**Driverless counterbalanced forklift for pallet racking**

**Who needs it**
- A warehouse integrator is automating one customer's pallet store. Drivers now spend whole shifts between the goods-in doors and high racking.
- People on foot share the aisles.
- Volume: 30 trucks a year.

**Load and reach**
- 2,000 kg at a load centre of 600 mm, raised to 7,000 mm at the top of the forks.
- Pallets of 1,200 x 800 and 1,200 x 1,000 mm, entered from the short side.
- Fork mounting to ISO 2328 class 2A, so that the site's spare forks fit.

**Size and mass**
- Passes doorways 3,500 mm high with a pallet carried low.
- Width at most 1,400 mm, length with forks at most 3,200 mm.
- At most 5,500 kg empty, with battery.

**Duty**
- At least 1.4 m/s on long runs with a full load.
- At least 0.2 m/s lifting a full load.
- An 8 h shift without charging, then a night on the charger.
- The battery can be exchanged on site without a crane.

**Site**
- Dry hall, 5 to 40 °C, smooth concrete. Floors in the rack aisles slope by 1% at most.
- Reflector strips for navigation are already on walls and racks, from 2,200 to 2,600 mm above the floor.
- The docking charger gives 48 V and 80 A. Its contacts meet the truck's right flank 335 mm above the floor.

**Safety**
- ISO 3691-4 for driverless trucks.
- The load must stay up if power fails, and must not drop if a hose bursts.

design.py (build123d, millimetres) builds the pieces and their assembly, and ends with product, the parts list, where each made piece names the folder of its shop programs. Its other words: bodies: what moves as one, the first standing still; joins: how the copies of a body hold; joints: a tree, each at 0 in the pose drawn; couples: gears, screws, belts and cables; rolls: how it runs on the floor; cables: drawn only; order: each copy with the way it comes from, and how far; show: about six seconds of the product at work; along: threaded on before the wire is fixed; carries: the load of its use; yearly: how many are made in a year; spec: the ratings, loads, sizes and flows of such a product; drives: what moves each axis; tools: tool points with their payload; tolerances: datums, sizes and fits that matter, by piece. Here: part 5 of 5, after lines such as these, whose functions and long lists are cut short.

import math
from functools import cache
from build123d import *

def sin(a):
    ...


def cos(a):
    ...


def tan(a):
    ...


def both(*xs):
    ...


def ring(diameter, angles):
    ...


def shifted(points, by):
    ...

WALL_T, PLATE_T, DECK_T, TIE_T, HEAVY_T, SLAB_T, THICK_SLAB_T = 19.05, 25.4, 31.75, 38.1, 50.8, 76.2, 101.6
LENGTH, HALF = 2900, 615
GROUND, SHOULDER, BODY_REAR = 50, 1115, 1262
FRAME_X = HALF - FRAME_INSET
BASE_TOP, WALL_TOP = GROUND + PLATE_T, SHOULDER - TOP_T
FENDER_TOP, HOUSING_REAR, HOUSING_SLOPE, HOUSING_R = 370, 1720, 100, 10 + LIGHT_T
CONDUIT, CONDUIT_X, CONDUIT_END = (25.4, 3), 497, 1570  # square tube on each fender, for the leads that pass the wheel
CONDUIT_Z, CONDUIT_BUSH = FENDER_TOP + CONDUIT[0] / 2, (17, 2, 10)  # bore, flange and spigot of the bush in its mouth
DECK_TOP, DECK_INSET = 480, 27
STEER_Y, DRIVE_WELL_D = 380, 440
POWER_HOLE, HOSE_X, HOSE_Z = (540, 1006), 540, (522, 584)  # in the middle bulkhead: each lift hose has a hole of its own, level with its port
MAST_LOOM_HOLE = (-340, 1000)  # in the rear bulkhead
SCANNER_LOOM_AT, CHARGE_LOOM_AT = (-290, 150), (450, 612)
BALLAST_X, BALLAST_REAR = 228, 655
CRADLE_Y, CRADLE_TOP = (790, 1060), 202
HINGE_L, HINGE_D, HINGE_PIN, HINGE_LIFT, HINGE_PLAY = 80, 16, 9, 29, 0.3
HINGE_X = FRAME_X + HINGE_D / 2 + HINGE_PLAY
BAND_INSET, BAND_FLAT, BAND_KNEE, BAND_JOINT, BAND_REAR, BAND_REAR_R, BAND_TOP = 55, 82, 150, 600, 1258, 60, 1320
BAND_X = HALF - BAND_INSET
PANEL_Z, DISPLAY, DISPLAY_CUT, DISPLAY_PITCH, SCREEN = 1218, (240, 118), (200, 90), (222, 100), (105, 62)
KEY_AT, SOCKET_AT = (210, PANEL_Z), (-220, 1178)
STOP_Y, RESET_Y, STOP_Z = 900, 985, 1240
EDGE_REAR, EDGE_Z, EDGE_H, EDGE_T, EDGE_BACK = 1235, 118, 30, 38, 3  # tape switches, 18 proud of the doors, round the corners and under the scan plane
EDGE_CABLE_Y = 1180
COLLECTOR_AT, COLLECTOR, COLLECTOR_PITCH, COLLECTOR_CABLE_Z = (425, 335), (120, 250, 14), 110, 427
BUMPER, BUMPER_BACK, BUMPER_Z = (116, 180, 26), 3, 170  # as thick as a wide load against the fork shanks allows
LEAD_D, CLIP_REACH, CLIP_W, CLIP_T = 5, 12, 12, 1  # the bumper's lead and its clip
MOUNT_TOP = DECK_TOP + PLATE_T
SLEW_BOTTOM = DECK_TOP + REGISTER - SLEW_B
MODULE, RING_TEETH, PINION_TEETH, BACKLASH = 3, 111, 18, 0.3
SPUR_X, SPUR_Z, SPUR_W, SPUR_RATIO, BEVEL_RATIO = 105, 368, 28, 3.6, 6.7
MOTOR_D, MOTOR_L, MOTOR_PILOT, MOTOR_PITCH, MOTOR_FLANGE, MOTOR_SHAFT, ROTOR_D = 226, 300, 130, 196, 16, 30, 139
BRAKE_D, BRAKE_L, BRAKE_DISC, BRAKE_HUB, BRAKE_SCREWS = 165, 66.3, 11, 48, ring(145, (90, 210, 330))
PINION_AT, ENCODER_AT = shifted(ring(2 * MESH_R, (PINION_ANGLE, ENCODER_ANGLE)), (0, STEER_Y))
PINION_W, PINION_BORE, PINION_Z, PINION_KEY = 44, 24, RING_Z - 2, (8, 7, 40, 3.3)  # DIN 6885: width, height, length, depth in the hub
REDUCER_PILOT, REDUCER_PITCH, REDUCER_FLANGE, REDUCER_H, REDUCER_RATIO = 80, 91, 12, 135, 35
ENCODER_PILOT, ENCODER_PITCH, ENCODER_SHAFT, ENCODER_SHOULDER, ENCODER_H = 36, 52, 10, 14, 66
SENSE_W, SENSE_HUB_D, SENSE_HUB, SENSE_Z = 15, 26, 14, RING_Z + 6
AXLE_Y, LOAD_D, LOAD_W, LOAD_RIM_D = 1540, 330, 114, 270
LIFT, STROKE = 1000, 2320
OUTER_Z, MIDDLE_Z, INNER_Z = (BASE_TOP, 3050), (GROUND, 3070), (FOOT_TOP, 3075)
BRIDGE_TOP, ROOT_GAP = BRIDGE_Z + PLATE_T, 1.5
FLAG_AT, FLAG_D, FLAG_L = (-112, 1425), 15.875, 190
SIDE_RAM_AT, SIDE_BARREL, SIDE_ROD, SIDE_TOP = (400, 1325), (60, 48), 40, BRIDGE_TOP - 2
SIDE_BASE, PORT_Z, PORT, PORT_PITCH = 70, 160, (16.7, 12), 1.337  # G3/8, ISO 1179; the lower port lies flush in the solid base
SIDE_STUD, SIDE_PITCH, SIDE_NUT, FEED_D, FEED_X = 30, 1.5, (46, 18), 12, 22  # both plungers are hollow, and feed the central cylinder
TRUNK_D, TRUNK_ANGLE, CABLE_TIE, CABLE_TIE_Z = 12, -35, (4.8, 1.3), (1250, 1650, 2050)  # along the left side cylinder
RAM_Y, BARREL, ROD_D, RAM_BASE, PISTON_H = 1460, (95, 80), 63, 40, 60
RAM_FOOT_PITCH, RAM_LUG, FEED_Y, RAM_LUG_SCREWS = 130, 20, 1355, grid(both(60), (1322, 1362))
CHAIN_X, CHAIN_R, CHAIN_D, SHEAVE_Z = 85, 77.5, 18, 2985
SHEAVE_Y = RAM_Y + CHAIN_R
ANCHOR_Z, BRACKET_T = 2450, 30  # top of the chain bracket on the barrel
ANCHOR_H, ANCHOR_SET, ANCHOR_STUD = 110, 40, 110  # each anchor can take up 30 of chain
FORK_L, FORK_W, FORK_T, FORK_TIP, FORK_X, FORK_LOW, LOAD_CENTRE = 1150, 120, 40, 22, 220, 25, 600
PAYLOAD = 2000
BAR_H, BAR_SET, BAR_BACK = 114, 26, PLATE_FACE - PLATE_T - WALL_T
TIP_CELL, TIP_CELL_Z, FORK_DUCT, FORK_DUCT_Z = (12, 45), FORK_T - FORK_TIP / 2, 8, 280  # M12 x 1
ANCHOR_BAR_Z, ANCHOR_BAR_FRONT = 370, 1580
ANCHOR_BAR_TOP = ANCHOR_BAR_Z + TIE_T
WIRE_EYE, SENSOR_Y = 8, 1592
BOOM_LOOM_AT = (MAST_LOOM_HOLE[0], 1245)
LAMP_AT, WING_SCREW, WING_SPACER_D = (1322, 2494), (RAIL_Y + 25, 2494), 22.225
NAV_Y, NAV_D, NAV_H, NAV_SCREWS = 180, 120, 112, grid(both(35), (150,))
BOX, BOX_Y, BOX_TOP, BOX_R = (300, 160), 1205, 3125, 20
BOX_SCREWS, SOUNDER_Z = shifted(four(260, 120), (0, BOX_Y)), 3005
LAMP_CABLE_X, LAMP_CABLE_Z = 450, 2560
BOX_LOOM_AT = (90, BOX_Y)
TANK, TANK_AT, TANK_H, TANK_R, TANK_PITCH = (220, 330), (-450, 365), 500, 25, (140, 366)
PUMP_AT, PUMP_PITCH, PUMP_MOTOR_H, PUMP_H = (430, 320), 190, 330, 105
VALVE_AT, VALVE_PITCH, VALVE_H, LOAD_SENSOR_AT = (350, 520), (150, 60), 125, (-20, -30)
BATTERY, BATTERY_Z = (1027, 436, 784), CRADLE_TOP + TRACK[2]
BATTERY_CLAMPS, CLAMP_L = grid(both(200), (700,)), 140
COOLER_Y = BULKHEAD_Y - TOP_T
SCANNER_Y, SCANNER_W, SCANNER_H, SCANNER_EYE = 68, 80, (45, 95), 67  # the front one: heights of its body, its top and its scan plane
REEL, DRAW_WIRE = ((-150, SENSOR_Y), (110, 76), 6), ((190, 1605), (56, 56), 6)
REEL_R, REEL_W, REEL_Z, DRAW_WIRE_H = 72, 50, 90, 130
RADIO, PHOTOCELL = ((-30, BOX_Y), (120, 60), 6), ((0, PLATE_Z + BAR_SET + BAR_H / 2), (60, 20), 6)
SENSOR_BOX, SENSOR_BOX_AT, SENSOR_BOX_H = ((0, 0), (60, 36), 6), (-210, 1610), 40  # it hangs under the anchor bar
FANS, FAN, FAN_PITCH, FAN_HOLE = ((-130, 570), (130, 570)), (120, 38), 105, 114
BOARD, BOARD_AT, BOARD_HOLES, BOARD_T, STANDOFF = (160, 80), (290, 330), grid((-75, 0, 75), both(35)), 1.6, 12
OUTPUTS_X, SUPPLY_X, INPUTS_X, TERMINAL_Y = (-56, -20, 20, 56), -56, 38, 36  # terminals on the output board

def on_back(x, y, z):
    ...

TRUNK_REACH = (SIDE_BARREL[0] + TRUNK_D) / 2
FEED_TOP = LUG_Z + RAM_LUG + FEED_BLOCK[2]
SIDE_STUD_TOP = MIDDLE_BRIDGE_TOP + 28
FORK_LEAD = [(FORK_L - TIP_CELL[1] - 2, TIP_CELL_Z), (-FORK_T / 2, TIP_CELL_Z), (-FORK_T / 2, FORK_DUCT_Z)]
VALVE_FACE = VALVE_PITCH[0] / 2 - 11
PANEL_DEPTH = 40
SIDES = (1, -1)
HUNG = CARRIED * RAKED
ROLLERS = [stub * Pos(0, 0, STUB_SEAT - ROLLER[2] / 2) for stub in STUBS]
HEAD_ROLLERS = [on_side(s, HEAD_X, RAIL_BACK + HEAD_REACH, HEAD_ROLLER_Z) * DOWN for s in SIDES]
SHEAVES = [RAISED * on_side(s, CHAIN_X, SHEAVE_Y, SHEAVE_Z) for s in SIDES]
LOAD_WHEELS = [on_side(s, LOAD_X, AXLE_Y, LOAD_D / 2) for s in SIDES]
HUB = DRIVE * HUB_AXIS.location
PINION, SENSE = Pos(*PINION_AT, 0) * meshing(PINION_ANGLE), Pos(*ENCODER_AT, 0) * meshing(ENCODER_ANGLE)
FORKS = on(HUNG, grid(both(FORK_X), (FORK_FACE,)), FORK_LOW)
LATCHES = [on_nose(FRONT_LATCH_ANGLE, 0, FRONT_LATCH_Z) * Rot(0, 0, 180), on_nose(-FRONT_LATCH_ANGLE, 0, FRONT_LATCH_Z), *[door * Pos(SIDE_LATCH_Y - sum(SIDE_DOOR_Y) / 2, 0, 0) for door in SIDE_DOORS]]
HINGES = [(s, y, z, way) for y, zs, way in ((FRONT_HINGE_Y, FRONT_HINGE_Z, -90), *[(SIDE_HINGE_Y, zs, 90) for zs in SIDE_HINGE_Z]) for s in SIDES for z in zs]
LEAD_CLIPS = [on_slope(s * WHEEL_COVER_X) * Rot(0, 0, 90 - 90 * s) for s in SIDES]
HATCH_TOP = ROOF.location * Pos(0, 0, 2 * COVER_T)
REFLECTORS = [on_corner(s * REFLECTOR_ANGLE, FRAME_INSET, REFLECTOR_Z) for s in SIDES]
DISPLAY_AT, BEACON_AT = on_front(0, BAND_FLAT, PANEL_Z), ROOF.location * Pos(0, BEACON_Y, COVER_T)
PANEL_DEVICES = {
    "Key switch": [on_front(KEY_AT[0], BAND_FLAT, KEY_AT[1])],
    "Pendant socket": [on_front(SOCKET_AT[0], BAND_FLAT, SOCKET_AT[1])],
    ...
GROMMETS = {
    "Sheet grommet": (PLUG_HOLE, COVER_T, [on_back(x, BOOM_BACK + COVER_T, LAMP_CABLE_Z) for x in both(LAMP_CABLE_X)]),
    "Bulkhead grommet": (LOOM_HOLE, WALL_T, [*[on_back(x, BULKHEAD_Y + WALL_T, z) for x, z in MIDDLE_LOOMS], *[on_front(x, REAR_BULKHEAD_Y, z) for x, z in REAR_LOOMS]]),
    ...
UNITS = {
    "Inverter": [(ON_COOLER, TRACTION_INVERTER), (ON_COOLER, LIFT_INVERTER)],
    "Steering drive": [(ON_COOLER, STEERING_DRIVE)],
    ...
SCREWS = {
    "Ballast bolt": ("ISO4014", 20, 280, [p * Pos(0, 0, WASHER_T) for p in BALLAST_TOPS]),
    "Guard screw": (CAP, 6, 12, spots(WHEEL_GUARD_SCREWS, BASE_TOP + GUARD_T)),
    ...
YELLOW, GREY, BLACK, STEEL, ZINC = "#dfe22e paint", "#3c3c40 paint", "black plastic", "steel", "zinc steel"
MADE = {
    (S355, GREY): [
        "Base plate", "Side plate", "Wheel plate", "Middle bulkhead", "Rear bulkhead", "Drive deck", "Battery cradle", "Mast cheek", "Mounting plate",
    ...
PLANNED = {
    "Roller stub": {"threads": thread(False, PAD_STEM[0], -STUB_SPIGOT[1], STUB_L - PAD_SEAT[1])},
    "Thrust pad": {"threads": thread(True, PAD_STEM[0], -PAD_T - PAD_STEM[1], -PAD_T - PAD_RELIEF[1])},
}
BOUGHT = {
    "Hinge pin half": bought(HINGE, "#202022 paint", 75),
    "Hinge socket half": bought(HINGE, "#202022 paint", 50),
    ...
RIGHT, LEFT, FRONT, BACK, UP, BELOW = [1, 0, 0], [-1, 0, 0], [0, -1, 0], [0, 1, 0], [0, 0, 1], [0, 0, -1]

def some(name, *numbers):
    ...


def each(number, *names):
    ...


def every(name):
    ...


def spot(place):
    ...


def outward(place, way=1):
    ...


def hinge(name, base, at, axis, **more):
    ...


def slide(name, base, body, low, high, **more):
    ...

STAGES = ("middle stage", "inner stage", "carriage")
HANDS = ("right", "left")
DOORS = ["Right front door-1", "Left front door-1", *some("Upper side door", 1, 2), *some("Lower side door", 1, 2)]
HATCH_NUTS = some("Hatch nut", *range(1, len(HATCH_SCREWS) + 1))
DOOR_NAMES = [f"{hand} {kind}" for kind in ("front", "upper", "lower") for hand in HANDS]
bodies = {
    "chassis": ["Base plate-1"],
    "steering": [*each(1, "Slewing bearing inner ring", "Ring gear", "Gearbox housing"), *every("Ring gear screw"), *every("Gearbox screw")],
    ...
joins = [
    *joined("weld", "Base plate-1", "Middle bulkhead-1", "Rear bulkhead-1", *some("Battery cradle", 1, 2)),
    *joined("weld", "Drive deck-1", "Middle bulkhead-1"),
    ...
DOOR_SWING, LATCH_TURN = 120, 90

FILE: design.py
joints = [
    hinge("steering", "chassis", (0, STEER_Y, SLEW_BOTTOM), UP, range=[-120, 120]),
    hinge("traction", "steering", spot(HUB), RIGHT),
    hinge("layshaft", "steering", (-SPUR_X, STEER_Y, SPUR_Z), UP),
    hinge("rotor", "steering", (0, STEER_Y, MOUNT_TOP), UP),
    hinge("steering pinion", "chassis", (*PINION_AT, PINION_Z), UP),
    hinge("steering rotor", "chassis", (*PINION_AT, MOUNT_TOP + REDUCER_H), UP),
    hinge("encoder pinion", "chassis", (*ENCODER_AT, SENSE_Z), UP),
    *[hinge(f"{hand} load wheel", "chassis", spot(place), RIGHT) for hand, place in zip(HANDS, LOAD_WHEELS)],
    slide("mast", "chassis", "middle stage", 0, STROKE, after={"lift": STROKE - LIFT}),  # one pump: the wider central cylinder runs out first
    slide("lift", "middle stage", "inner stage", -LIFT, STROKE - LIFT),
    slide("forks", "inner stage", "carriage", -LIFT, STROKE - LIFT),
    *[hinge(f"{hand} sheave", "inner stage", spot(place), RIGHT) for hand, place in zip(HANDS, SHEAVES)],
    *[hinge(f"{hand} head roller", "chassis", spot(place), RIGHT) for hand, place in zip(HANDS, HEAD_ROLLERS)],
    *[hinge(f"roller {n + 1}", STAGES[n // 4], spot(place), RIGHT) for n, place in enumerate(ROLLERS)],
    *[hinge(f"{name} door", "chassis", (s * HINGE_X, y, z), [0, 0, -s * way // 90], range=[0, DOOR_SWING], after={f"{name} latch": LATCH_TURN}, holds_by="hand")
      for n, (name, (s, y, z, way)) in enumerate(zip(DOOR_NAMES, HINGES[::2]))],
    # the stops of the quarter turn are inside the lock
    *[hinge(f"{name} latch", f"{name} door", spot(place), outward(place), holds_by=each(n, "Latch barrel", "Latch plug")) for n, (name, place) in enumerate(zip(DOOR_NAMES, LATCHES), 1)],
]

couples = [
    {"follows": "layshaft", "drive": "traction", "ratio": BEVEL_RATIO, "between": ["Gearbox layshaft-1", "Gearbox hub-1"], "unit": True},
    {"follows": "rotor", "drive": "layshaft", "ratio": -SPUR_RATIO, "between": ["Gearbox input pinion-1", "Gearbox layshaft-1"], "unit": True},
    *[{"follows": name.lower(), "drive": "steering", "ratio": -RING_TEETH / PINION_TEETH, "between": [f"{name}-1", "Ring gear-1"]} for name in ("Steering pinion", "Encoder pinion")],
    {"follows": "steering rotor", "drive": "steering pinion", "ratio": REDUCER_RATIO, "between": each(1, "Steering reducer input", "Steering reducer output"), "unit": True},
    {"follows": "forks", "drive": "lift", "ratio": 1, "cable": True},  # the two lift chains
]

drives = [
    {"joint": "traction", "by": ["Traction motor stator-1", "Traction motor rotor-1"], "rated": 600, "peak": 1500, "speed": 535, "brake": True, "with": "steering"},
    {"joint": "steering", "by": ["Steering motor stator-1", "Steering motor rotor-1"], "rated": 590, "peak": 1500, "speed": 83},
    # rated at 135 bar, peak at the relief valve's 150 bar; without power the holding valve keeps the load up
    {"joint": "lift", "by": ["Lift cylinder barrel-1", "Lift cylinder rod-1"], "rated": 67800, "peak": 75400, "speed": 115},
    {"joint": "mast", "by": ["Side cylinder barrel-1", "Side cylinder rod-1"], "rated": 33900, "peak": 37700, "speed": 230},  # both plungers together, named by the right one
]


# ---------------------------------------------------------------- order of assembly
def put(copies, way=None, travel=100):
    """way is a direction, or several moves from the place outward."""
    step = {"put": [copies] if isinstance(copies, str) else copies}
    if way is None:
        return step
    return {**step, "path": way} if isinstance(way[0], list) else {**step, "from": way, "travel": travel}


def built(name, steps, way, travel=100):
    return [{"group": name, "steps": steps}, put(f"@{name}", way, travel)]


def fasten(name, *numbers):
    """One step for the screws that point the same way."""
    _, d, length, places = SCREWS[name]
    ways = {}
    for n in numbers or range(1, len(places) + 1):
        ways.setdefault(tuple(outward(places[n - 1])), []).append(f"{name}-{n}")
    return [put(copies, list(way), length + 2) for way, copies in ways.items()]


def screwed(copies, way, travel, screw, *numbers):
    return [put(copies, way, travel), *fasten(screw, *numbers)]


def unit_on(name, way, travel=40):
    return screwed(some(name, *range(1, len(UNITS[name]) + 1)), way, travel, f"{name} screw")


def push_in(name):
    _, t, places = GROMMETS[name]
    return [put(f"{name}-{n}", outward(place), t + 5) for n, place in enumerate(places, 1)]


def anchor_steps(n):
    """The jam nut is run up the stud first."""
    anchor = [put(f"Chain anchor-{n}"), put(f"Anchor jam nut-{n}", BELOW, ANCHOR_STUD)]
    return [*built(f"anchor {n}", anchor, UP), put(f"Anchor lock nut-{n}", BELOW, 50)]


def clamp_steps(n):
    return built(f"battery clamp {n}", [put(f"Battery clamp screw-{n}"), put(f"Battery clamp nut-{n}", FRONT, CLAMP_L)], BACK, CLAMP_L)


def sideways(name, travel):
    return [put(f"{name}-1", RIGHT, travel), put(f"{name}-2", LEFT, travel)]


def panel_steps(*names, in_box=False):
    """In the radio box the nuts come up through the middle of its foot."""
    steps = []
    for nut, (name, n, place) in enumerate([(name, n, place) for name, places in PANEL_DEVICES.items() for n, place in enumerate(places, 1)], 1):
        if name in names:
            head = [f"Emergency stop head-{n}"] * (name == "Emergency stop button")
            x, y, _ = spot(place * Pos(0, 0, -PANEL_DEPTH))
            way = [outward(place, -PANEL_DEPTH), *[[-x, BOX_Y - y, 0], [0, 0, BRIDGE_TOP - BOX_TOP]] * in_box]
            steps += [put([f"{name}-{n}", *head], outward(place), PANEL_DEPTH + 2), put(f"Panel nut-{nut}", way)]
    return steps


def stub_steps(stage):
    """The lock screws come in between the rails, on the side that is open."""
    steps, sides, open_side = [], ((4 * stage + 1, RIGHT), (4 * stage + 3, LEFT)), [0, -250 if STAGES[stage] == "carriage" else 250, 0]
    for names in (("Roller stub",), ("Mast roller inner ring", "Mast roller"), ("Roller circlip",), ("Thrust pad",)):
        steps += [put(each(n, *names), way, 45) for first, way in sides for n in (first, first + 1)]
    return [*steps, *[put(some("Pad lock screw", first, first + 1), [[-70 * way[0], 0, 0], open_side]) for first, way in sides]]


def load_wheel_steps(n, way):
    """For a change of wheel the cover comes off, a toe jack under the tail of the base plate lifts the tyre just clear, and the axle is drawn."""
    wheel = [put(each(n, "Load wheel rim", "Load tyre"))]
    for k, side in ((2 * n - 1, way), (2 * n, [-v for v in way])):
        wheel += [put(each(k, "Wheel bearing inner ring", "Wheel bearing outer ring"), side, 40), put(f"Wheel spacer-{k}", side, 40)]
    return [*built(f"load wheel {n}", wheel, BACK, LOAD_D + 20), *screwed(f"Load axle-{n}", way, 160, "Axle screw", 3 * n - 2, 3 * n - 1, 3 * n)]


def wheel_cover_steps(n):
    cover = [put(f"Wheel cover-{n}"), put(f"Rear bumper-{n}", BACK, 20), put(some("Bumper nut", 2 * n - 1, 2 * n), FRONT, 15),
             *screwed(f"Lead clip-{n}", outward(LEAD_CLIPS[n - 1]), 10, "Clip screw, thread lock", n)]
    return built(f"wheel cover {n}", cover, BACK, 120)


def sheave_steps(n, way):
    off = [[70 * way[0], 0, 0], [0, 250, 0]]
    sheave = [put(f"Chain sheave-{n}"), put(each(n, "Sheave bearing inner ring", "Sheave bearing outer ring"), way, 50), put(f"Sheave circlip-{n}", way, 20)]
    return [*[put(copy, [[80 * way[0], 0, 0], off[1]]) for copy in each(n, "Sheave shim", "Sheave spacer")], *built(f"sheave {n}", sheave, off), put(f"Axle circlip-{n}", way, 30)]


def door_steps(n):
    place, s = LATCHES[n - 1], HINGES[2 * n - 1][0]
    inside = [outward(place, -60 if n < 3 else -16), [0, 0, SHOULDER - 300]]
    door = [put(DOORS[n - 1]), *[put(f"Door cap-{n}", UP, 20)] * (n < 3), put(some("Hinge socket half", 2 * n - 1, 2 * n), BACK if n < 3 else FRONT, 20),
            put(each(n, "Latch barrel", "Latch plug"), outward(place), 50), put(f"Latch nut-{n}", outward(place, -1), 45)]
    return [*built(f"door {n}", door, [[0, 0, HINGE_LIFT + 3], [100 * s, -100 * (n < 3), 0]]), put(f"Latch cam-{n}", inside), put(f"Latch screw-{n}", inside)]


def weldment(first, *steps):
    return [put(first), *[put(*step) for step in steps]]


DRIVE_UNIT = [
    put("Mounting plate-1"),
    *screwed(each(1, "Slewing bearing outer ring", "Slewing bearing inner ring"), BELOW, 20, "Outer ring screw"),
    *screwed("Ring gear-1", BELOW, 20, "Ring gear screw"),
    *screwed(each(1, "Gearbox housing", "Gearbox input pinion", "Gearbox layshaft", "Gearbox hub"), BELOW, 30, "Gearbox screw"),
    *screwed(each(1, "Drive wheel rim", "Drive tyre"), RIGHT, 230, "Wheel screw, thread lock"),
    *built("traction motor", [put(each(1, "Traction motor stator", "Traction motor rotor")), *screwed("Motor coupling-1", BELOW, 40, "Coupling screw")], UP, 150), *fasten("Motor screw"),
    *screwed(each(1, "Brake body", "Brake disc"), UP, 50, "Brake screw"),
    *screwed(each(1, "Steering reducer housing", "Steering reducer input", "Steering reducer output"), UP, 110, "Reducer screw"),
    *screwed(each(1, "Steering motor stator", "Steering motor rotor"), UP, 40, "Steering motor screw"),
    put("Pinion key-1", outward(PINION * Rot(0, 90, 0)), 20),
    put("Steering pinion-1", BELOW, 40),
    *screwed("Pinion washer-1", BELOW, 10, "Pinion screw, thread lock"),
    *screwed(each(1, "Steering encoder", "Steering encoder shaft"), UP, 100, "Encoder screw"),
    put("Encoder key-1", outward(SENSE * Rot(0, 90, 0)), 10),
    put("Encoder pinion-1", BELOW, 40),
    *screwed("Encoder washer-1", BELOW, 10, "Encoder pinion screw, thread lock"),
]
TANK_STEPS = [
    *weldment("Tank floor-1", ("Tank wall-1", UP), ("Tank top-1", UP)),
    *screwed(each(1, "Filler cap", "Suction strainer", "Return filter"), UP, TANK_H, "Tank fitting screw"),
]
POWER_PANEL = [put("Cooling plate-1"), *[step for name in ("Inverter", "Steering drive", "Converter", "Main contactor", "Main fuse", "Charge contactor", "Steering fuse", "Precharge relay") for step in unit_on(name, FRONT)]]
TOP_FRAME = [
    *weldment("Top plate-1", ("Front band-1", UP), ("Rear band-1", BACK), (some("Display nut", 1, 2, 3, 4), BACK, 10), (some("Lid nut", 1, 2), LEFT, 10), (some("Lid nut", 3, 4), RIGHT, 10)),
    *push_in("Top plate grommet"), put(some("Service plug", 1, 2), UP, 20), put(some("Lid washer", 1, 2), RIGHT, 10), put(some("Lid washer", 3, 4), LEFT, 10),
    *screwed(each(1, "Control panel", "Control panel screen"), FRONT, 50, "Display screw"),
    *panel_steps("Key switch", "Pendant socket", "Emergency stop button", "Reset button"),
    *unit_on("Vehicle controller", UP, 220), *unit_on("Safety controller", UP, 220), *screwed(some("Fan", 1, 2), UP, 220, "Fan screw"),
    put(some("Standoff", *range(1, len(BOARD_HOLES) + 1)), UP, 20), *screwed("Output board-1", UP, 220, "Board screw"),
]
MIDDLE_STAGE = [*weldment("Middle foot-1", ("Middle rail-1", RIGHT), ("Middle rail-2", LEFT), ([*some("Middle tie", 1, 2), "Middle bridge-1"], FRONT), (some("Bridge gusset", 1, 2), FRONT)), *stub_steps(0)]
INNER_STAGE = [*weldment("Inner crown-1", ([*some("Inner rail", 1, 2), "Cross head-1"], BELOW), ("Inner tie-1", FRONT), ("Reference rod-1", BELOW, 30)), *stub_steps(1)]
CARRIAGE = [
    *weldment("Fork plate-1", (some("Carriage bar", 1, 2), FRONT), ("Anchor bar-1", FRONT), ("Carriage cheek-1", RIGHT), ("Carriage cheek-2", LEFT)), *stub_steps(2),
    *anchor_steps(3), *anchor_steps(4), *unit_on("Pallet photocell", FRONT), *unit_on("Sensor box", BELOW, 20),
    *screwed("Backrest-1", BACK, 100, "Backrest screw"), put("Draw-wire eye-1", BELOW, 20),
]
MAST = [
    *weldment("Outer bridge-1", (some("Outer rail", 1, 2), BACK, 200), (each(1, "Outer foot", "Outer tie", "Boom tie"), FRONT), (some("Head bracket", 1, 2), BACK, 20), (some("Lifting eye", 1, 2), UP, 40)),
    *[step for n in (1, 2) for step in screwed(each(n, "Side cylinder barrel", "Side cylinder rod"), UP, BRIDGE_TOP, "Side cylinder screw", n)],
    *built("middle stage", MIDDLE_STAGE, UP, OUTER_Z[1]), put(some("Rod nut", 1, 2), UP, 40),
    put(some("Hose-burst valve", 1, 2), FRONT, 30), put(some("Hose-burst valve", 3, 4), UP, 30),
    *[put(each(n, "Head roller stud", "Head roller"), outward(place), 45) for n, place in enumerate(HEAD_ROLLERS, 1)], *sideways("Head roller nut", 30),
    *built("inner stage", INNER_STAGE, UP, MIDDLE_Z[1] - LIFT),
    put("Lug shim-1", UP, 10), put(each(1, "Lift cylinder barrel", "Lift cylinder rod"), [[SLAB_T, 0, 0], [0, 400, 0]]), *fasten("Cylinder foot screw"), *fasten("Cylinder lug screw"), *fasten("Rod screw"),
    *anchor_steps(1), *anchor_steps(2),
    put("Sheave axle-1", [[150, 0, 0], [0, 200, 0]]), *sheave_steps(1, RIGHT), *sheave_steps(2, LEFT),
    *built("carriage", CARRIAGE, [[0, 0, -LIFT - 650], [0, 500, 0]]),
]
RADIO_BOX = [*weldment("Radio box-1", ("Radio box top-1", UP), ("Radio box foot-1", BELOW)), *panel_steps("Antenna", "Sounder", "Reference photocell", in_box=True)]
BOOM = [
    *weldment("Boom floor-1", ("Boom back-1", UP), ("Right boom side-1", FRONT), (each(1, "Boom belly", "Sensor hood"), LEFT), ("Left boom side-1", LEFT, 400)),
    put("Root nut-1", LEFT, 10), put("Root nut-2", RIGHT, 10), *fasten("Root screw, thread lock"),
    *built("boom roof", weldment("Boom roof-1", ([*some("Beacon nut", 1, 2), *HATCH_NUTS], outward(BEACON_AT, -1), 10)), UP),
    *screwed("Navigation scanner-1", FRONT, 150, "Navigation scanner screw, thread lock"),
    *screwed("Obstacle camera-1", [0, -sin(22), -cos(22)], 150, "Obstacle scanner screw, thread lock"),
    *screwed("Beacon-1", UP, 20, "Beacon screw"), *panel_steps("Turn lamp"), *push_in("Sheet grommet"), *push_in("Roof grommet"),
]
order = [
    *weldment("Base plate-1", ([*each(1, "Middle bulkhead", "Rear bulkhead"), *some("Battery cradle", 1, 2)], UP), ("Drive deck-1", FRONT), (some("Battery guide", 1, 2), BACK, 20)),
    *sideways("Side plate", 50), *sideways("Wheel plate", 50), put(some("Mast cheek", 1, 2), BACK), put(some("Fender", 1, 2), BACK, 480), put(some("Conduit", 1, 2), UP, 30),
    *[put([f"Hinge pin half-{n}" for n, (side, *_) in enumerate(HINGES, 1) if side == s], [s, 0, 0], 20) for s in SIDES],
    *[put(copies, FRONT, BALLAST_REAR) for copies in (some("Ballast slab", 1, 2), some("Ballast slab", 3, 4), some("Thick ballast slab", 1, 2))],
    put(some("Ballast washer", 1, 2, 3, 4), UP, 10), *fasten("Ballast bolt"),
    *push_in("Bulkhead grommet"), *push_in("Deck grommet"), put("Side plug-1", LEFT, 30), put(some("Conduit bush", 1, 2), BACK, 15),
    *load_wheel_steps(1, RIGHT), *load_wheel_steps(2, LEFT),
    *built("drive unit", DRIVE_UNIT, UP, SHOULDER), *fasten("Mounting screw"),
    *screwed("Wheel guard-1", FRONT, 200, "Guard screw"),
    *built("front scanner", [put("Scanner bracket-1"), *screwed("Safety laser scanner-1", UP, 50, "Scanner screw, thread lock")], FRONT, 150),
    put(every("Scanner bracket screw"), [[0, 0, 130], [0, -200, 0]]),
    *screwed("Valve block-1", UP, 650, "Valve screw"),
    *built("power panel", POWER_PANEL, UP, 460), *fasten("Cooling plate screw"),
    *built("tank", TANK_STEPS, UP, 650), *fasten("Tank screw, thread lock"),
    *screwed("Pump motor-1", UP, 650, "Pump motor screw"), *screwed("Gear pump-1", UP, 300, "Pump screw"),
    *screwed(some("Roller track", 1, 2), UP, SHOULDER - CRADLE_TOP, "Track screw"), *unit_on("Battery connector", UP, 260),
    *screwed("Centre strip-1", FRONT, 50, "Strip screw"),
    put(each(1, "Front skirt", "Front sill"), FRONT), put("Right skirt-1", [sin(45), -cos(45), 0]), put("Left skirt-1", [-sin(45), -cos(45), 0]), *fasten("Skirt screw, thread lock"),
    *[put(f"Corner reflector-{n}", outward(place), 10) for n, place in enumerate(REFLECTORS, 1)], *fasten("Reflector screw"),
    *sideways("Tape switch", 80), *fasten("Tape switch screw, thread lock"), *screwed("Charging collector-1", RIGHT, 30, "Collector screw"),
    *wheel_cover_steps(1), *wheel_cover_steps(2), *fasten("Wheel cover screw, thread lock"),
    put("Battery-1", LEFT, 2 * HALF), *clamp_steps(1), *clamp_steps(2),
    put(some("Front door buffer", 1, 2), FRONT, 10), put(some("Side door buffer", 1, 3), RIGHT, 10), put(some("Side door buffer", 2, 4), LEFT, 10),
    *[step for n in range(1, len(DOORS) + 1) for step in door_steps(n)], *fasten("Door stop screw"),
    *[step for n, way in ((1, RIGHT), (2, LEFT)) for step in built(f"battery bar {n}", weldment(f"Battery bar-{n}", (f"Battery stop-{n}", [-v for v in way], 20)), way)], *fasten("Battery bar screw"),
    *built("top frame", TOP_FRAME, UP, 20), *fasten("Top plate screw"),
    *built("mast", MAST, [[0, 0, 40], [0, 560, 0]]), put(some("Mast shim", 1, 2), BACK, 160),
    put(some("Mast washer", *range(1, 9)), RIGHT, 10), put(some("Mast washer", *range(9, 17)), LEFT, 10), *fasten("Mast screw"),
    put(some("Mast dowel", 1, 2), RIGHT, 45), put(some("Mast dowel", 3, 4), LEFT, 45),
    *push_in("Bridge grommet"), *unit_on("Rear safety scanner", BACK, 120), *unit_on("Cable reel", BACK, 120), *unit_on("Draw-wire encoder", BACK, 120),
    *unit_on("Radio", FRONT, 150), *built("radio box", RADIO_BOX, UP, 130), *fasten("Box screw"),
    *built("boom", BOOM, FRONT, 450), *fasten("Boom screw"), put(some("Wing spacer", 1, 2), BACK, 60), *fasten("Wing screw"),
    *push_in("Boom floor grommet"), {"put": some("Cable tie", 1, 2, 3), "in_place": "tied"},
    *screwed([*some("Collar hatch", 1, 2), "Arm hatch-1"], outward(HATCH_TOP), 20, "Hatch screw, thread lock"),
    *sideways("Fork", 300), *fasten("Fork lock screw"), *fasten("Fork stop screw"), put(some("Fork tip photocell", 1, 2), outward(HUNG * on_back(0, 0, 0)), 50),
    *built("lid", weldment("Lid-1", (some("Lid pad", 1, 2), LEFT, 20), (some("Lid pad", 3, 4), RIGHT, 20)), UP, 120), *fasten("Lid screw"),
]

# ---------------------------------------------------------------- cables, hoses and chains
def cable(d, *corners, body="chassis", finish="black rubber"):
    """From terminal to terminal, with every corner rounded to a little over three diameters."""
    points = [Vector(c) for c in corners]
    ways = [(b - a).normalized() for a, b in zip(points, points[1:])]
    through = [(points[0], ways[0])]
    for point, before, after in zip(points[1:], ways, ways[1:]):
        back = 3.3 * d * tan(before.get_angle(after) / 2)
        through += [(point - before * back, before), (point + after * back, after)]
    through.append((points[-1], ways[-1]))
    return {"d": d, "finish": finish, "through": [[body, [round(v, 1) for v in point], [round(v, 3) for v in way]] for point, way in through]}


def lift_chain(x):
    """A BL 644 leaf chain, drawn round."""
    z = SHEAVE_Z + LIFT
    return {"d": CHAIN_D, "finish": "blackened steel", "through": [
        ["middle stage", [x, RAM_Y, ANCHOR_Z + ANCHOR_H], UP], ["inner stage", [x, RAM_Y, z], UP], ["inner stage", [x, SHEAVE_Y, z + CHAIN_R], BACK],
        ["inner stage", [x, SHEAVE_Y + CHAIN_R, z], BELOW], ["carriage", [x, SHEAVE_Y + CHAIN_R, 2 * LIFT + ANCHOR_BAR_TOP + ANCHOR_H], BELOW]]}


def paid_out(start, lead):
    """A line that a spring drum on the chassis pays out to the carriage."""
    return {**lead, "through": [["chassis", list(start), UP], *lead["through"]]}


def output(n, y, *corners):
    """From an output of the board, rearward as far as y."""
    x = BOARD_AT[0] + OUTPUTS_X[n]
    return cable(5, (x, BOARD_AT[1] + TERMINAL_Y + 4, TERMINAL_Z), (x, y, TERMINAL_Z), *corners)


def safe_lead(n, way, *corners):
    """From the back of the safety controller, one lead above the other, and down through the top plate at way."""
    x, z = math.copysign(20, way[0]), SHOULDER + 45 + 8 * n
    return cable(5, (x, 384, z), (x, 465, z), (way[0], 465, z), (*way, z), *corners, finish=GREY_LEAD)


def fork_lead(fork, *corners):
    """From a tip photocell through its fork, and out through the window in the fork plate."""
    return cable(4, *[spot(fork * Pos(0, y, z)) for y, z in (*FORK_LEAD, (-FORK_T - 65, FORK_DUCT_Z))], *corners, body="carriage")


def bumper_lead(n, s):
    """From the top of a bumper, outside the housing: through its clip, up the slope to its plug, and along the conduit."""
    x, y, z = spot(LEAD_CLIPS[n] * Pos(-CLIP_REACH, 0, CLIP_T + LEAD_D / 2))
    start, duct = HOUSING_REAR + 7, s * (CONDUIT_X + LEAD_D)
    return cable(LEAD_D, (x, start, BUMPER_Z + BUMPER[1] / 2), (x, start, y + z - start), (x, y - 20, z + 20), (duct, y + z - CONDUIT_Z, CONDUIT_Z), (duct, 1168, CONDUIT_Z),
                 (s * 476, 1168, 520), (s * 476, 1168, 1180), (s * 540, 1085, 1180), (s * 540, 330, 1182), (s * 66, 330, 1182), finish=GREY_LEAD)


def boom_lead(n, *corners):
    """From the hub in the radio box down through the bridge, beside the trunk."""
    ((x, y),), z = shifted(ring(24, [60 * n + 60]), BOX_LOOM_AT), 2910 + 18 * cos(60 * n + 60)
    return cable(5, (21, y, z), (x, y, z), (x, y, 2530 - 8 * n), *corners)


RED, BLUE, ORANGE, GREY_LEAD = "#b02018 rubber", "#203c90 rubber", "#e07018 rubber", "#707074 rubber"
TERMINAL_Z, LINK_Y, CELL_TOP = SHOULDER + STANDOFF + BOARD_T + 4, 595, BATTERY_Z + BATTERY[2] - 45
BOX_FOOT = 2 * LIFT + ANCHOR_BAR_Z - SENSOR_BOX_H
POWER_X, (TRUNK_X, TRUNK_Y), (SCAN_X, SCAN_Y), (CHARGE_X, CHARGE_Y) = POWER_HOLE[0], BOOM_LOOM_AT, SCANNER_LOOM_AT, CHARGE_LOOM_AT
RAM_X, SIDE_RAM_Y = SIDE_RAM_AT
(TIED_AT,), (SENSOR_AT,) = shifted(ring(2 * TRUNK_REACH, [TRUNK_ANGLE]), (-RAM_X, SIDE_RAM_Y)), shifted([LOAD_SENSOR_AT], VALVE_AT)
# Rails
#   48 V, 350 A for some seconds: battery, connector, 300 A fuse, two-pole contactor, then the inverters (50 mm2).
#   48 V, 5 A: the precharge relay and its resistor bridge both poles of that contactor, and fill the drives before it closes.
#   48 V, 60 A: on from the first inverter, through a 63 A fuse, to the steering drive (16 mm2).
#   48 V, 80 A: the charging collector, through the charge contactor and its 100 A fuse, to the battery side of the main contactor (16 mm2).
#   The collector is dead until the truck has docked, and the charger then covers it.
#   24 V, 16 A: the converter, fed from the battery side of the main contactor and started by the key, to the safety controller
#   and on to the vehicle controller and the output board (2 A).
# Stop circuit, all in two channels
#   In: stop and reset buttons, tape switches, bumpers, both safety scanners, the second channels of the traction
#   and steering encoders, the draw-wire encoder, and the main contactor's mirror contact.
#   Out: safe torque off of both inverters and the steering drive; brake, holding valve and main contactor. These coils are broken at
#   both poles and discharged fast, with no free-wheeling diode, so that the brake bites in 60 ms.
# Safe speeds, which the safety controller enforces from the traction, steering and draw-wire encoders
#   forks under 300      1.6 m/s nose first, 0.1 forks first: the carriage blinds the rear scanner, and a laden stop takes 18 of a bumper's 21 mm
#   300 to 1,000         1.6 m/s nose first, 0.5 forks first
#   1,000 to 2,000       0.3 m/s either way
#   above 2,000          0.1 m/s either way: a full stop with 2,000 kg at 7 m leaves 3 kN on the drive wheel
#   in a turn            the nose swings at no more than 0.1 m/s beyond the scanner's field, within the stroke of the tape switches
# Loads and inputs
#   traction motor: first inverter, three phases of 35 mm2; its encoder and thermistor: one lead to that inverter, one to the safety controller
#   pump motor: second inverter, three phases of 35 mm2; its encoder and thermistor: one lead to that inverter
#   pressure sensor on the valve block: one lead to the second inverter, which refuses to lift an overload
#   steering motor: steering drive, 4 x 6 mm2 and an encoder lead; absolute steering encoder: one lead to that drive, one to the safety controller
#   both fans, charge contactor, lowering valve, precharge relay: outputs 1 to 4 of the board, set by the vehicle controller
#   inverters, steering drive, display, pendant socket: CAN and 24 V from the vehicle controller
#   rear scanner, draw-wire encoder and reel: the reel's terminal box, and cores of their own to the safety controller
#   navigation scanner, obstacle camera, beacon, turn lamps, sounder, antenna: the radio hub, fed by the trunk
# A black or grey lead holds all the cores that its unit needs. The ties that bundle them in the body are left out
cables = [
    # battery to drives
    *[cable(14, (x, 1110, CELL_TOP), (x, 1110, 1070), (x, 1213, 1070), (x, 1213, z), (511, 1213, z), finish=colour) for x, z, colour in ((365, 960, RED), (305, 930, BLUE))],
    cable(14, (POWER_X, 1183, 1015), (POWER_X, LINK_Y, 1015), (401, LINK_Y, 1015), finish=RED),
    cable(14, (POWER_X, 1183, 997), (POWER_X, LINK_Y, 997), (POWER_X, LINK_Y, 885), (396, LINK_Y, 885), finish=BLUE),
    cable(14, (340, LINK_Y, 1003), (340, LINK_Y, 915), finish=RED),
    *[cable(6, (x, 628, 933), (x, 628, 915)) for x in (368, 386)],
    *[cable(14, (a, LINK_Y, z), (b, LINK_Y, z), finish=colour) for a, b in ((284, 191), (9, -59)) for z, colour in ((895, RED), (865, BLUE))],
    cable(8, (-241, LINK_Y, 1016), (-289, LINK_Y, 1016), finish=RED),
    cable(8, (-385, LINK_Y, 1008), (-385, LINK_Y, 994), finish=RED),
    cable(8, (-241, LINK_Y, 865), (-304, LINK_Y, 865), finish=BLUE),
    *[cable(6, (x, LINK_Y + 10, 845), (x, LINK_Y + 10, 784), finish=colour) for x, colour in ((320, RED), (360, BLUE))],
    # charging
    *[lead for k, colour in ((-6, RED), (6, BLUE)) for lead in (
        cable(10, *[(x, y, COLLECTOR_CABLE_Z) for x, y in ((FRAME_X, COLLECTOR_AT[0] + k), (CHARGE_X + k, COLLECTOR_AT[0] + k), (CHARGE_X + k, CHARGE_Y))],
              (CHARGE_X + k, CHARGE_Y, 614 + k), (20 + 2 * k, CHARGE_Y, 614 + k), (20 + 2 * k, CHARGE_Y, 680), finish=colour),
        cable(10, (76, 628, 715 - k), (225 + k, 628, 715 - k), (225 + k, 628, 880 - k), (284, 628, 880 - k), finish=colour))],
    # motors and their encoders
    *[cable(12, (x, LINK_Y, 771), (x, LINK_Y, 700), (x, y, 700), (-150, y, 700), finish=ORANGE) for x, y in ((-233, 350), (-214, 380), (-195, 410))],
    *[cable(12, (x, LINK_Y, 771), (x, LINK_Y, 700), (x, y, 700), (299.5, y, 700), finish=ORANGE) for x, y in ((135, 290), (157, 320), (179, 350))],
    cable(14, (-318, 610, 806), (-318, 610, 755), (-318, PINION_AT[1], 755), (PINION_AT[0] - 54, PINION_AT[1], 755), finish=ORANGE),
    cable(5, (-314, 585, 825), (-314, PINION_AT[1], 825), (PINION_AT[0] - 47, PINION_AT[1], 825), (PINION_AT[0] - 47, PINION_AT[1], 780), finish=GREY_LEAD),
    cable(6, (-130, STEER_Y, 740), (-130, STEER_Y, 940), (-130, 559, 940), finish=GREY_LEAD),
    cable(6, (312, 360, 740), (312, 360, 940), (130, 360, 940), (130, 559, 940), finish=GREY_LEAD),
    cable(5, (*ENCODER_AT, MOUNT_TOP + ENCODER_H), (*ENCODER_AT, 600), (-260, ENCODER_AT[1], 600), (-260, 560, 600), (-370, 560, 600), (-370, 560, 850), (-370, 585, 850), finish=GREY_LEAD),
    cable(5, (*SENSOR_AT, DECK_TOP + VALVE_H + 40), (*SENSOR_AT, 860), (130, SENSOR_AT[1], 860), (130, 559, 860), finish=GREY_LEAD),
    # 24 V and the bus
    cable(8, (274, 612, 735), (240, 612, 735), (240, 612, 1185), (240, 450, 1185), (50, 450, 1185), (50, 384, 1185), finish=RED),
    cable(6, (66, 284, TERMINAL_Z), (120, 284, TERMINAL_Z), (120, 240, TERMINAL_Z), (BOARD_AT[0] + SUPPLY_X, 240, TERMINAL_Z), (BOARD_AT[0] + SUPPLY_X, BOARD_AT[1] - TERMINAL_Y - 4, TERMINAL_Z), finish=RED),
    cable(8, (-66, 300, 1150), (-179, 300, 1150)),
    cable(6, (-200, 256, TERMINAL_Z), (-200, 225, TERMINAL_Z), (BOARD_AT[0] + INPUTS_X, 225, TERMINAL_Z), (BOARD_AT[0] + INPUTS_X, BOARD_AT[1] - TERMINAL_Y - 4, TERMINAL_Z), finish=GREY_LEAD),
    cable(5, (-231, 404, 1150), (-231, 600, 1150), (-231, 600, 1070), (-150, 566, 1070), (-150, 566, 1022), finish=GREY_LEAD),
    cable(5, (-125, 566, 1010), (75, 566, 1010), finish=GREY_LEAD),
    cable(5, (-175, 566, 1010), (-350, 566, 1010), (-350, 566, 960), (-350, 585, 960), finish=GREY_LEAD),
    cable(6, (-60, BAND_FLAT + 40, PANEL_Z), (-60, 180, PANEL_Z), (-280, 180, PANEL_Z), (-280, 290, PANEL_Z), (-280, 290, 1175), finish=GREY_LEAD),
    cable(6, (SOCKET_AT[0], BAND_FLAT + PANEL_DEPTH, SOCKET_AT[1]), (SOCKET_AT[0], 150, SOCKET_AT[1]), (SOCKET_AT[0], 210, 1150), (SOCKET_AT[0], 256, 1150), finish=GREY_LEAD),
    # outputs of the board
    output(0, 480, (150, 480, TERMINAL_Z), (150, FANS[0][1] - FAN[0] / 2, TERMINAL_Z)),
    cable(5, *[(x, FANS[0][1], TERMINAL_Z) for x in both(FANS[1][0] - FAN[0] / 2)]),
    output(1, 470, (230, 540, TERMINAL_Z), (230, 598, TERMINAL_Z), (230, 598, 1050), (40, 530, 1050), (40, 530, 715), (40, COOLER_Y - 90, 715)),
    output(2, 470, (260, 545, TERMINAL_Z), (260, 581, TERMINAL_Z), (260, 581, 830), (352, VALVE_AT[1], 770), (352, VALVE_AT[1], DECK_TOP + VALVE_H + 62)),
    output(3, 608, (268, 608, TERMINAL_Z), (268, 608, 975), (300, 622, 975), (359, 622, 975)),
    # outputs of the safety controller: brake, holding valve, main contactor with its mirror contact, and safe torque off of the three drives
    safe_lead(0, (239, 584), (239, 584, 1070), (60, STEER_Y, 1070), (60, STEER_Y, MOUNT_TOP + MOTOR_L + BRAKE_L)),
    safe_lead(1, (249, 579), (249, 579, 800), (308, VALVE_AT[1], 740), (308, VALVE_AT[1], DECK_TOP + VALVE_H + 62)),
    safe_lead(2, (269, 594), (269, 594, 960), (305, 594, 960), (305, 594, 915)),
    safe_lead(2, (-250, 600), (-250, 600, 1050), (-200, 600, 1050), (-200, 600, 1029)),
    safe_lead(4, (-240, 616), (-240, 616, 1062), (50, 616, 1062), (50, 616, 1029)),
    safe_lead(5, (-260, 616), (-260, 616, 960), (-304, 616, 960)),
    # its inputs: traction and steering encoders, front scanner, buttons, tape switches and bumpers
    safe_lead(0, (-240, 584), (-240, 584, 1080), (-142, 355, 1080), (-142, 355, 740)),
    safe_lead(1, (-260, 584), (-260, 584, 1060), (-260, 520, 1060), (ENCODER_AT[0], 234, 1060), (ENCODER_AT[0], 234, MOUNT_TOP + ENCODER_H)),
    safe_lead(3, (-269, 600), (-269, 600, 1075), (SCAN_X, 530, 1075), (SCAN_X, SCAN_Y, 1075), (SCAN_X, SCAN_Y, 427), (-200, 145, 427), (-200, 145, 112), (0, 145, 112), (0, SCANNER_Y + SCANNER_W / 2, 112)),
    *[cable(5, (s * (BAND_X - PANEL_DEPTH), y, STOP_Z), (s * 495, y, STOP_Z), (s * 495, y, z), (s * 540, y - 60, z), (s * 540, 360, z), (s * 66, 360, z), finish=GREY_LEAD) for s in SIDES for y, z in ((STOP_Y, 1206), (RESET_Y, 1197))],
    *[cable(5, (s * FRAME_X, EDGE_CABLE_Y, EDGE_Z), (s * 490, EDGE_CABLE_Y, EDGE_Z), (s * 490, EDGE_CABLE_Y, 1188), (s * 540, 1110, 1188), (s * 540, 345, 1188), (s * 66, 345, 1188), finish=GREY_LEAD) for s in SIDES],
    *[bumper_lead(n, s) for n, s in enumerate(SIDES)],
    # the key
    cable(5, (KEY_AT[0], BAND_FLAT + PANEL_DEPTH, KEY_AT[1]), (KEY_AT[0], 170, KEY_AT[1]), (256, 250, KEY_AT[1]), (256, 614, KEY_AT[1]), (256, 614, 810), (292, 614, 810), (292, 614, 784), finish=GREY_LEAD),
    # rear scanner, fork height and the carriage
    cable(8, (-196, 1610, 94), (-440, 1610, 94), (-440, 1610, CONDUIT_Z), (4 - CONDUIT_X, 1610, CONDUIT_Z), (4 - CONDUIT_X, 1205, CONDUIT_Z),
          (-460, 1205, 800), (-460, 1176, 900), (-460, 1176, 1145), (-40, 700, 1145), (-40, 384, 1145), finish=GREY_LEAD),
    cable(6, (-53, 1580, 94), (-104, 1580, 94), finish=GREY_LEAD),
    cable(5, (171, 1615, 100), (110, 1615, 100), (70, 1644, 100), (-58, 1644, 100), (-85, 1622, 100), (-104, 1622, 100), finish=GREY_LEAD),
    paid_out((*DRAW_WIRE[0], BASE_TOP + DRAW_WIRE_H), cable(2, *[(*DRAW_WIRE[0], 2 * LIFT + ANCHOR_BAR_Z - drop) for drop in (55, 35.5)], body="carriage", finish=STEEL)),
    paid_out((REEL[0][0] - REEL_R, SENSOR_Y, BASE_TOP + REEL_Z + 36), cable(6, *[(REEL[0][0] - REEL_R, SENSOR_Y, BOX_FOOT - drop) for drop in (30, 0)], body="carriage")),
    fork_lead(FORKS[0], (-130, 1642, BOX_FOOT - 25), (-150, 1622, BOX_FOOT + 12), (-189, 1622, BOX_FOOT + 12)),
    fork_lead(FORKS[1], (-FORK_X, 1622, BOX_FOOT - 25.5), (-FORK_X, 1622, BOX_FOOT)),
    cable(4, *[spot(HUNG * Pos(0, BAR_BACK - 7, z)) for z in (PHOTOCELL[0][1] + 19, 285)], (-200, 1605, BOX_FOOT - 45), (-200, 1605, BOX_FOOT), body="carriage"),
    # the trunk up the fixed rail, and the boom
    cable(TRUNK_D, (-330, 404, 1165), (-330, 1203, 1165), (-465, 1203, 1165), (-465, 1203, MAST_LOOM_HOLE[1]), (TRUNK_X, 1203, MAST_LOOM_HOLE[1]), (TRUNK_X, 1295, MAST_LOOM_HOLE[1]),
          (TRUNK_X, 1295, 1100), (*TIED_AT, 1200), (*TIED_AT, 2100), (TRUNK_X, TRUNK_Y, 2240), (TRUNK_X, TRUNK_Y, 2420), (*BOX_LOOM_AT, 2420), (*BOX_LOOM_AT, 2960), (21, BOX_Y, 2960)),
    boom_lead(0, (LAMP_CABLE_X, 1250, 2522), (LAMP_CABLE_X, 1250, LAMP_CABLE_Z), (LAMP_CABLE_X, LAMP_AT[0], LAMP_CABLE_Z), (LAMP_CABLE_X, LAMP_AT[0], LAMP_AT[1] + 10)),
    boom_lead(1, (-LAMP_CABLE_X, 1250, 2522), (-LAMP_CABLE_X, 1250, LAMP_CABLE_Z), (-LAMP_CABLE_X, LAMP_AT[0], LAMP_CABLE_Z), (-LAMP_CABLE_X, LAMP_AT[0], LAMP_AT[1] + 10)),
    boom_lead(2, (-20, 1060, 2500), (-20, 600, 2450), (0, 262, 2405), (0, *spot(BEACON_AT)[1:])),

    boom_lead(3, (0, 1060, 2490), (0, 600, 2420), (0, 300, 2340), (0, NAV_Y + NAV_D / 2, 2340)),
    boom_lead(4, (20, 1060, 2480), (20, 600, 2400), (20, 280, 2292), (20, 138, 2280), (20, 108, 2209)),
    cable(5, (0, BOX_Y - BOX[1] / 2 + PANEL_DEPTH, SOUNDER_Z), (0, 1200, SOUNDER_Z), (0, 1200, BRIDGE_TOP + 110)),
    cable(5, (0, BOX_Y - BOX[1] / 4, BOX_TOP - PANEL_DEPTH), (0, BOX_Y - BOX[1] / 4, 3060), (-30, 1185, 3030), (-30, 1185, BRIDGE_TOP + 110)),
    cable(5, (FLAG_AT[0], BOX_Y + BOX[1] / 2 - PANEL_DEPTH, SOUNDER_Z + 25), (FLAG_AT[0], 1220, SOUNDER_Z + 25), (-50, 1220, SOUNDER_Z + 25), (-50, 1220, BRIDGE_TOP + 110)),
    # oil: suction, pressure, return, the two side cylinders, and from their hollow plungers to the central cylinder
    cable(35, (-375, 310, 1025), (130, 310, 1025), (270, PUMP_AT[1], 865), (390, PUMP_AT[1], 865)),
    cable(18, (430, 360, 865), (430, 440, 865), (395, VALVE_AT[1], 760), (395, VALVE_AT[1], DECK_TOP + VALVE_H)),
    cable(16, (286, VALVE_AT[1], 550), (-280, VALVE_AT[1], 550), (-280, VALVE_AT[1], 900), (-280, 445, 1025), (-419, 445, 1025)),
    *[cable(16, (VALVE_AT[0] + VALVE_FACE - PORT[1], VALVE_AT[1], z), (HOSE_X, VALVE_AT[1], z), (HOSE_X, y, z), (HOSE_X, y, PORT_Z), (x, y, PORT_Z), (x, SIDE_RAM_Y - SIDE_BARREL[0] / 2 + PORT[1], PORT_Z))
      for x, y, z in zip((-RAM_X, RAM_X), (1120, 1150), HOSE_Z)],
    *[cable(16, (s * RAM_X, SIDE_RAM_Y, SIDE_STUD_TOP - PORT[1]), (s * RAM_X, SIDE_RAM_Y, 3010), (s * FEED_X, FEED_Y, 3010), (s * FEED_X, FEED_Y, FEED_TOP - PORT[1]), body="middle stage") for s in SIDES],
    *[lift_chain(x) for x in both(CHAIN_X)],
]


def lift_to(height):
    """The inner stage moves, and the sheaves roll along the chains."""
    return {"lift": height, **{f"{hand} sheave": round(math.degrees(height / CHAIN_R)) for hand in HANDS}}


product = {
    "name": "Autonomous counterbalanced forklift AGV",
    "yearly": 30,
    "pieces": {
        **{name: {"folder": name.lower().replace(" ", "_"), "material": material, "finish": finish, **PLANNED.get(name, {})} for (material, finish), names in MADE.items() for name in names},
        **BOUGHT,
    },
    "bodies": bodies,
    "joins": joins,
    "joints": joints,
    "couples": couples,
    "drives": drives,
    "tools": [{"on": "Fork-1", "at": spot(FORKS[0] * Pos(0, LOAD_CENTRE, FORK_T)), "payload_kg": PAYLOAD}],  # both forks share it
    "rolls": {"along": BACK, "wheels": [["traction", "Drive tyre-1"], *[[f"{hand} load wheel", f"Load tyre-{n}"] for n, hand in enumerate(HANDS, 1)]], "driven_by": "traction"},
    "cables": cables,
    "order": order,
    "show": [
        {"move": lift_to(-LIFT), "seconds": 0.7},
        {"move": {"traction": -420}, "seconds": 1},
        {"move": lift_to(100 - LIFT), "seconds": 0.3},
        {"move": {"traction": 0}, "seconds": 0.9},
        {"move": {"steering": 90}, "seconds": 0.5},
        {"move": {"steering": 0}, "seconds": 0.4},
        {"move": lift_to(STROKE - LIFT), "seconds": 1.1},
        {"move": {"mast": STROKE / 2}, "seconds": 0.6},
        {"move": {"mast": 0}, "seconds": 0.5},
        {"move": lift_to(0), "seconds": 0.5},
    ],
    "carries": [{"on": some("Fork", 1, 2), "newtons": round(PAYLOAD * 9.81)}],
    "tolerances": {"together": [["Mast cheek", "Outer rail"]]},
    "spec": {
        "size": [LENGTH, 2 * HALF, None],
        "grams": 4800000,
        "volts": 48,
        "watts": 2600,  # the mean over a shift
        "run_hours": 8,
    },
}
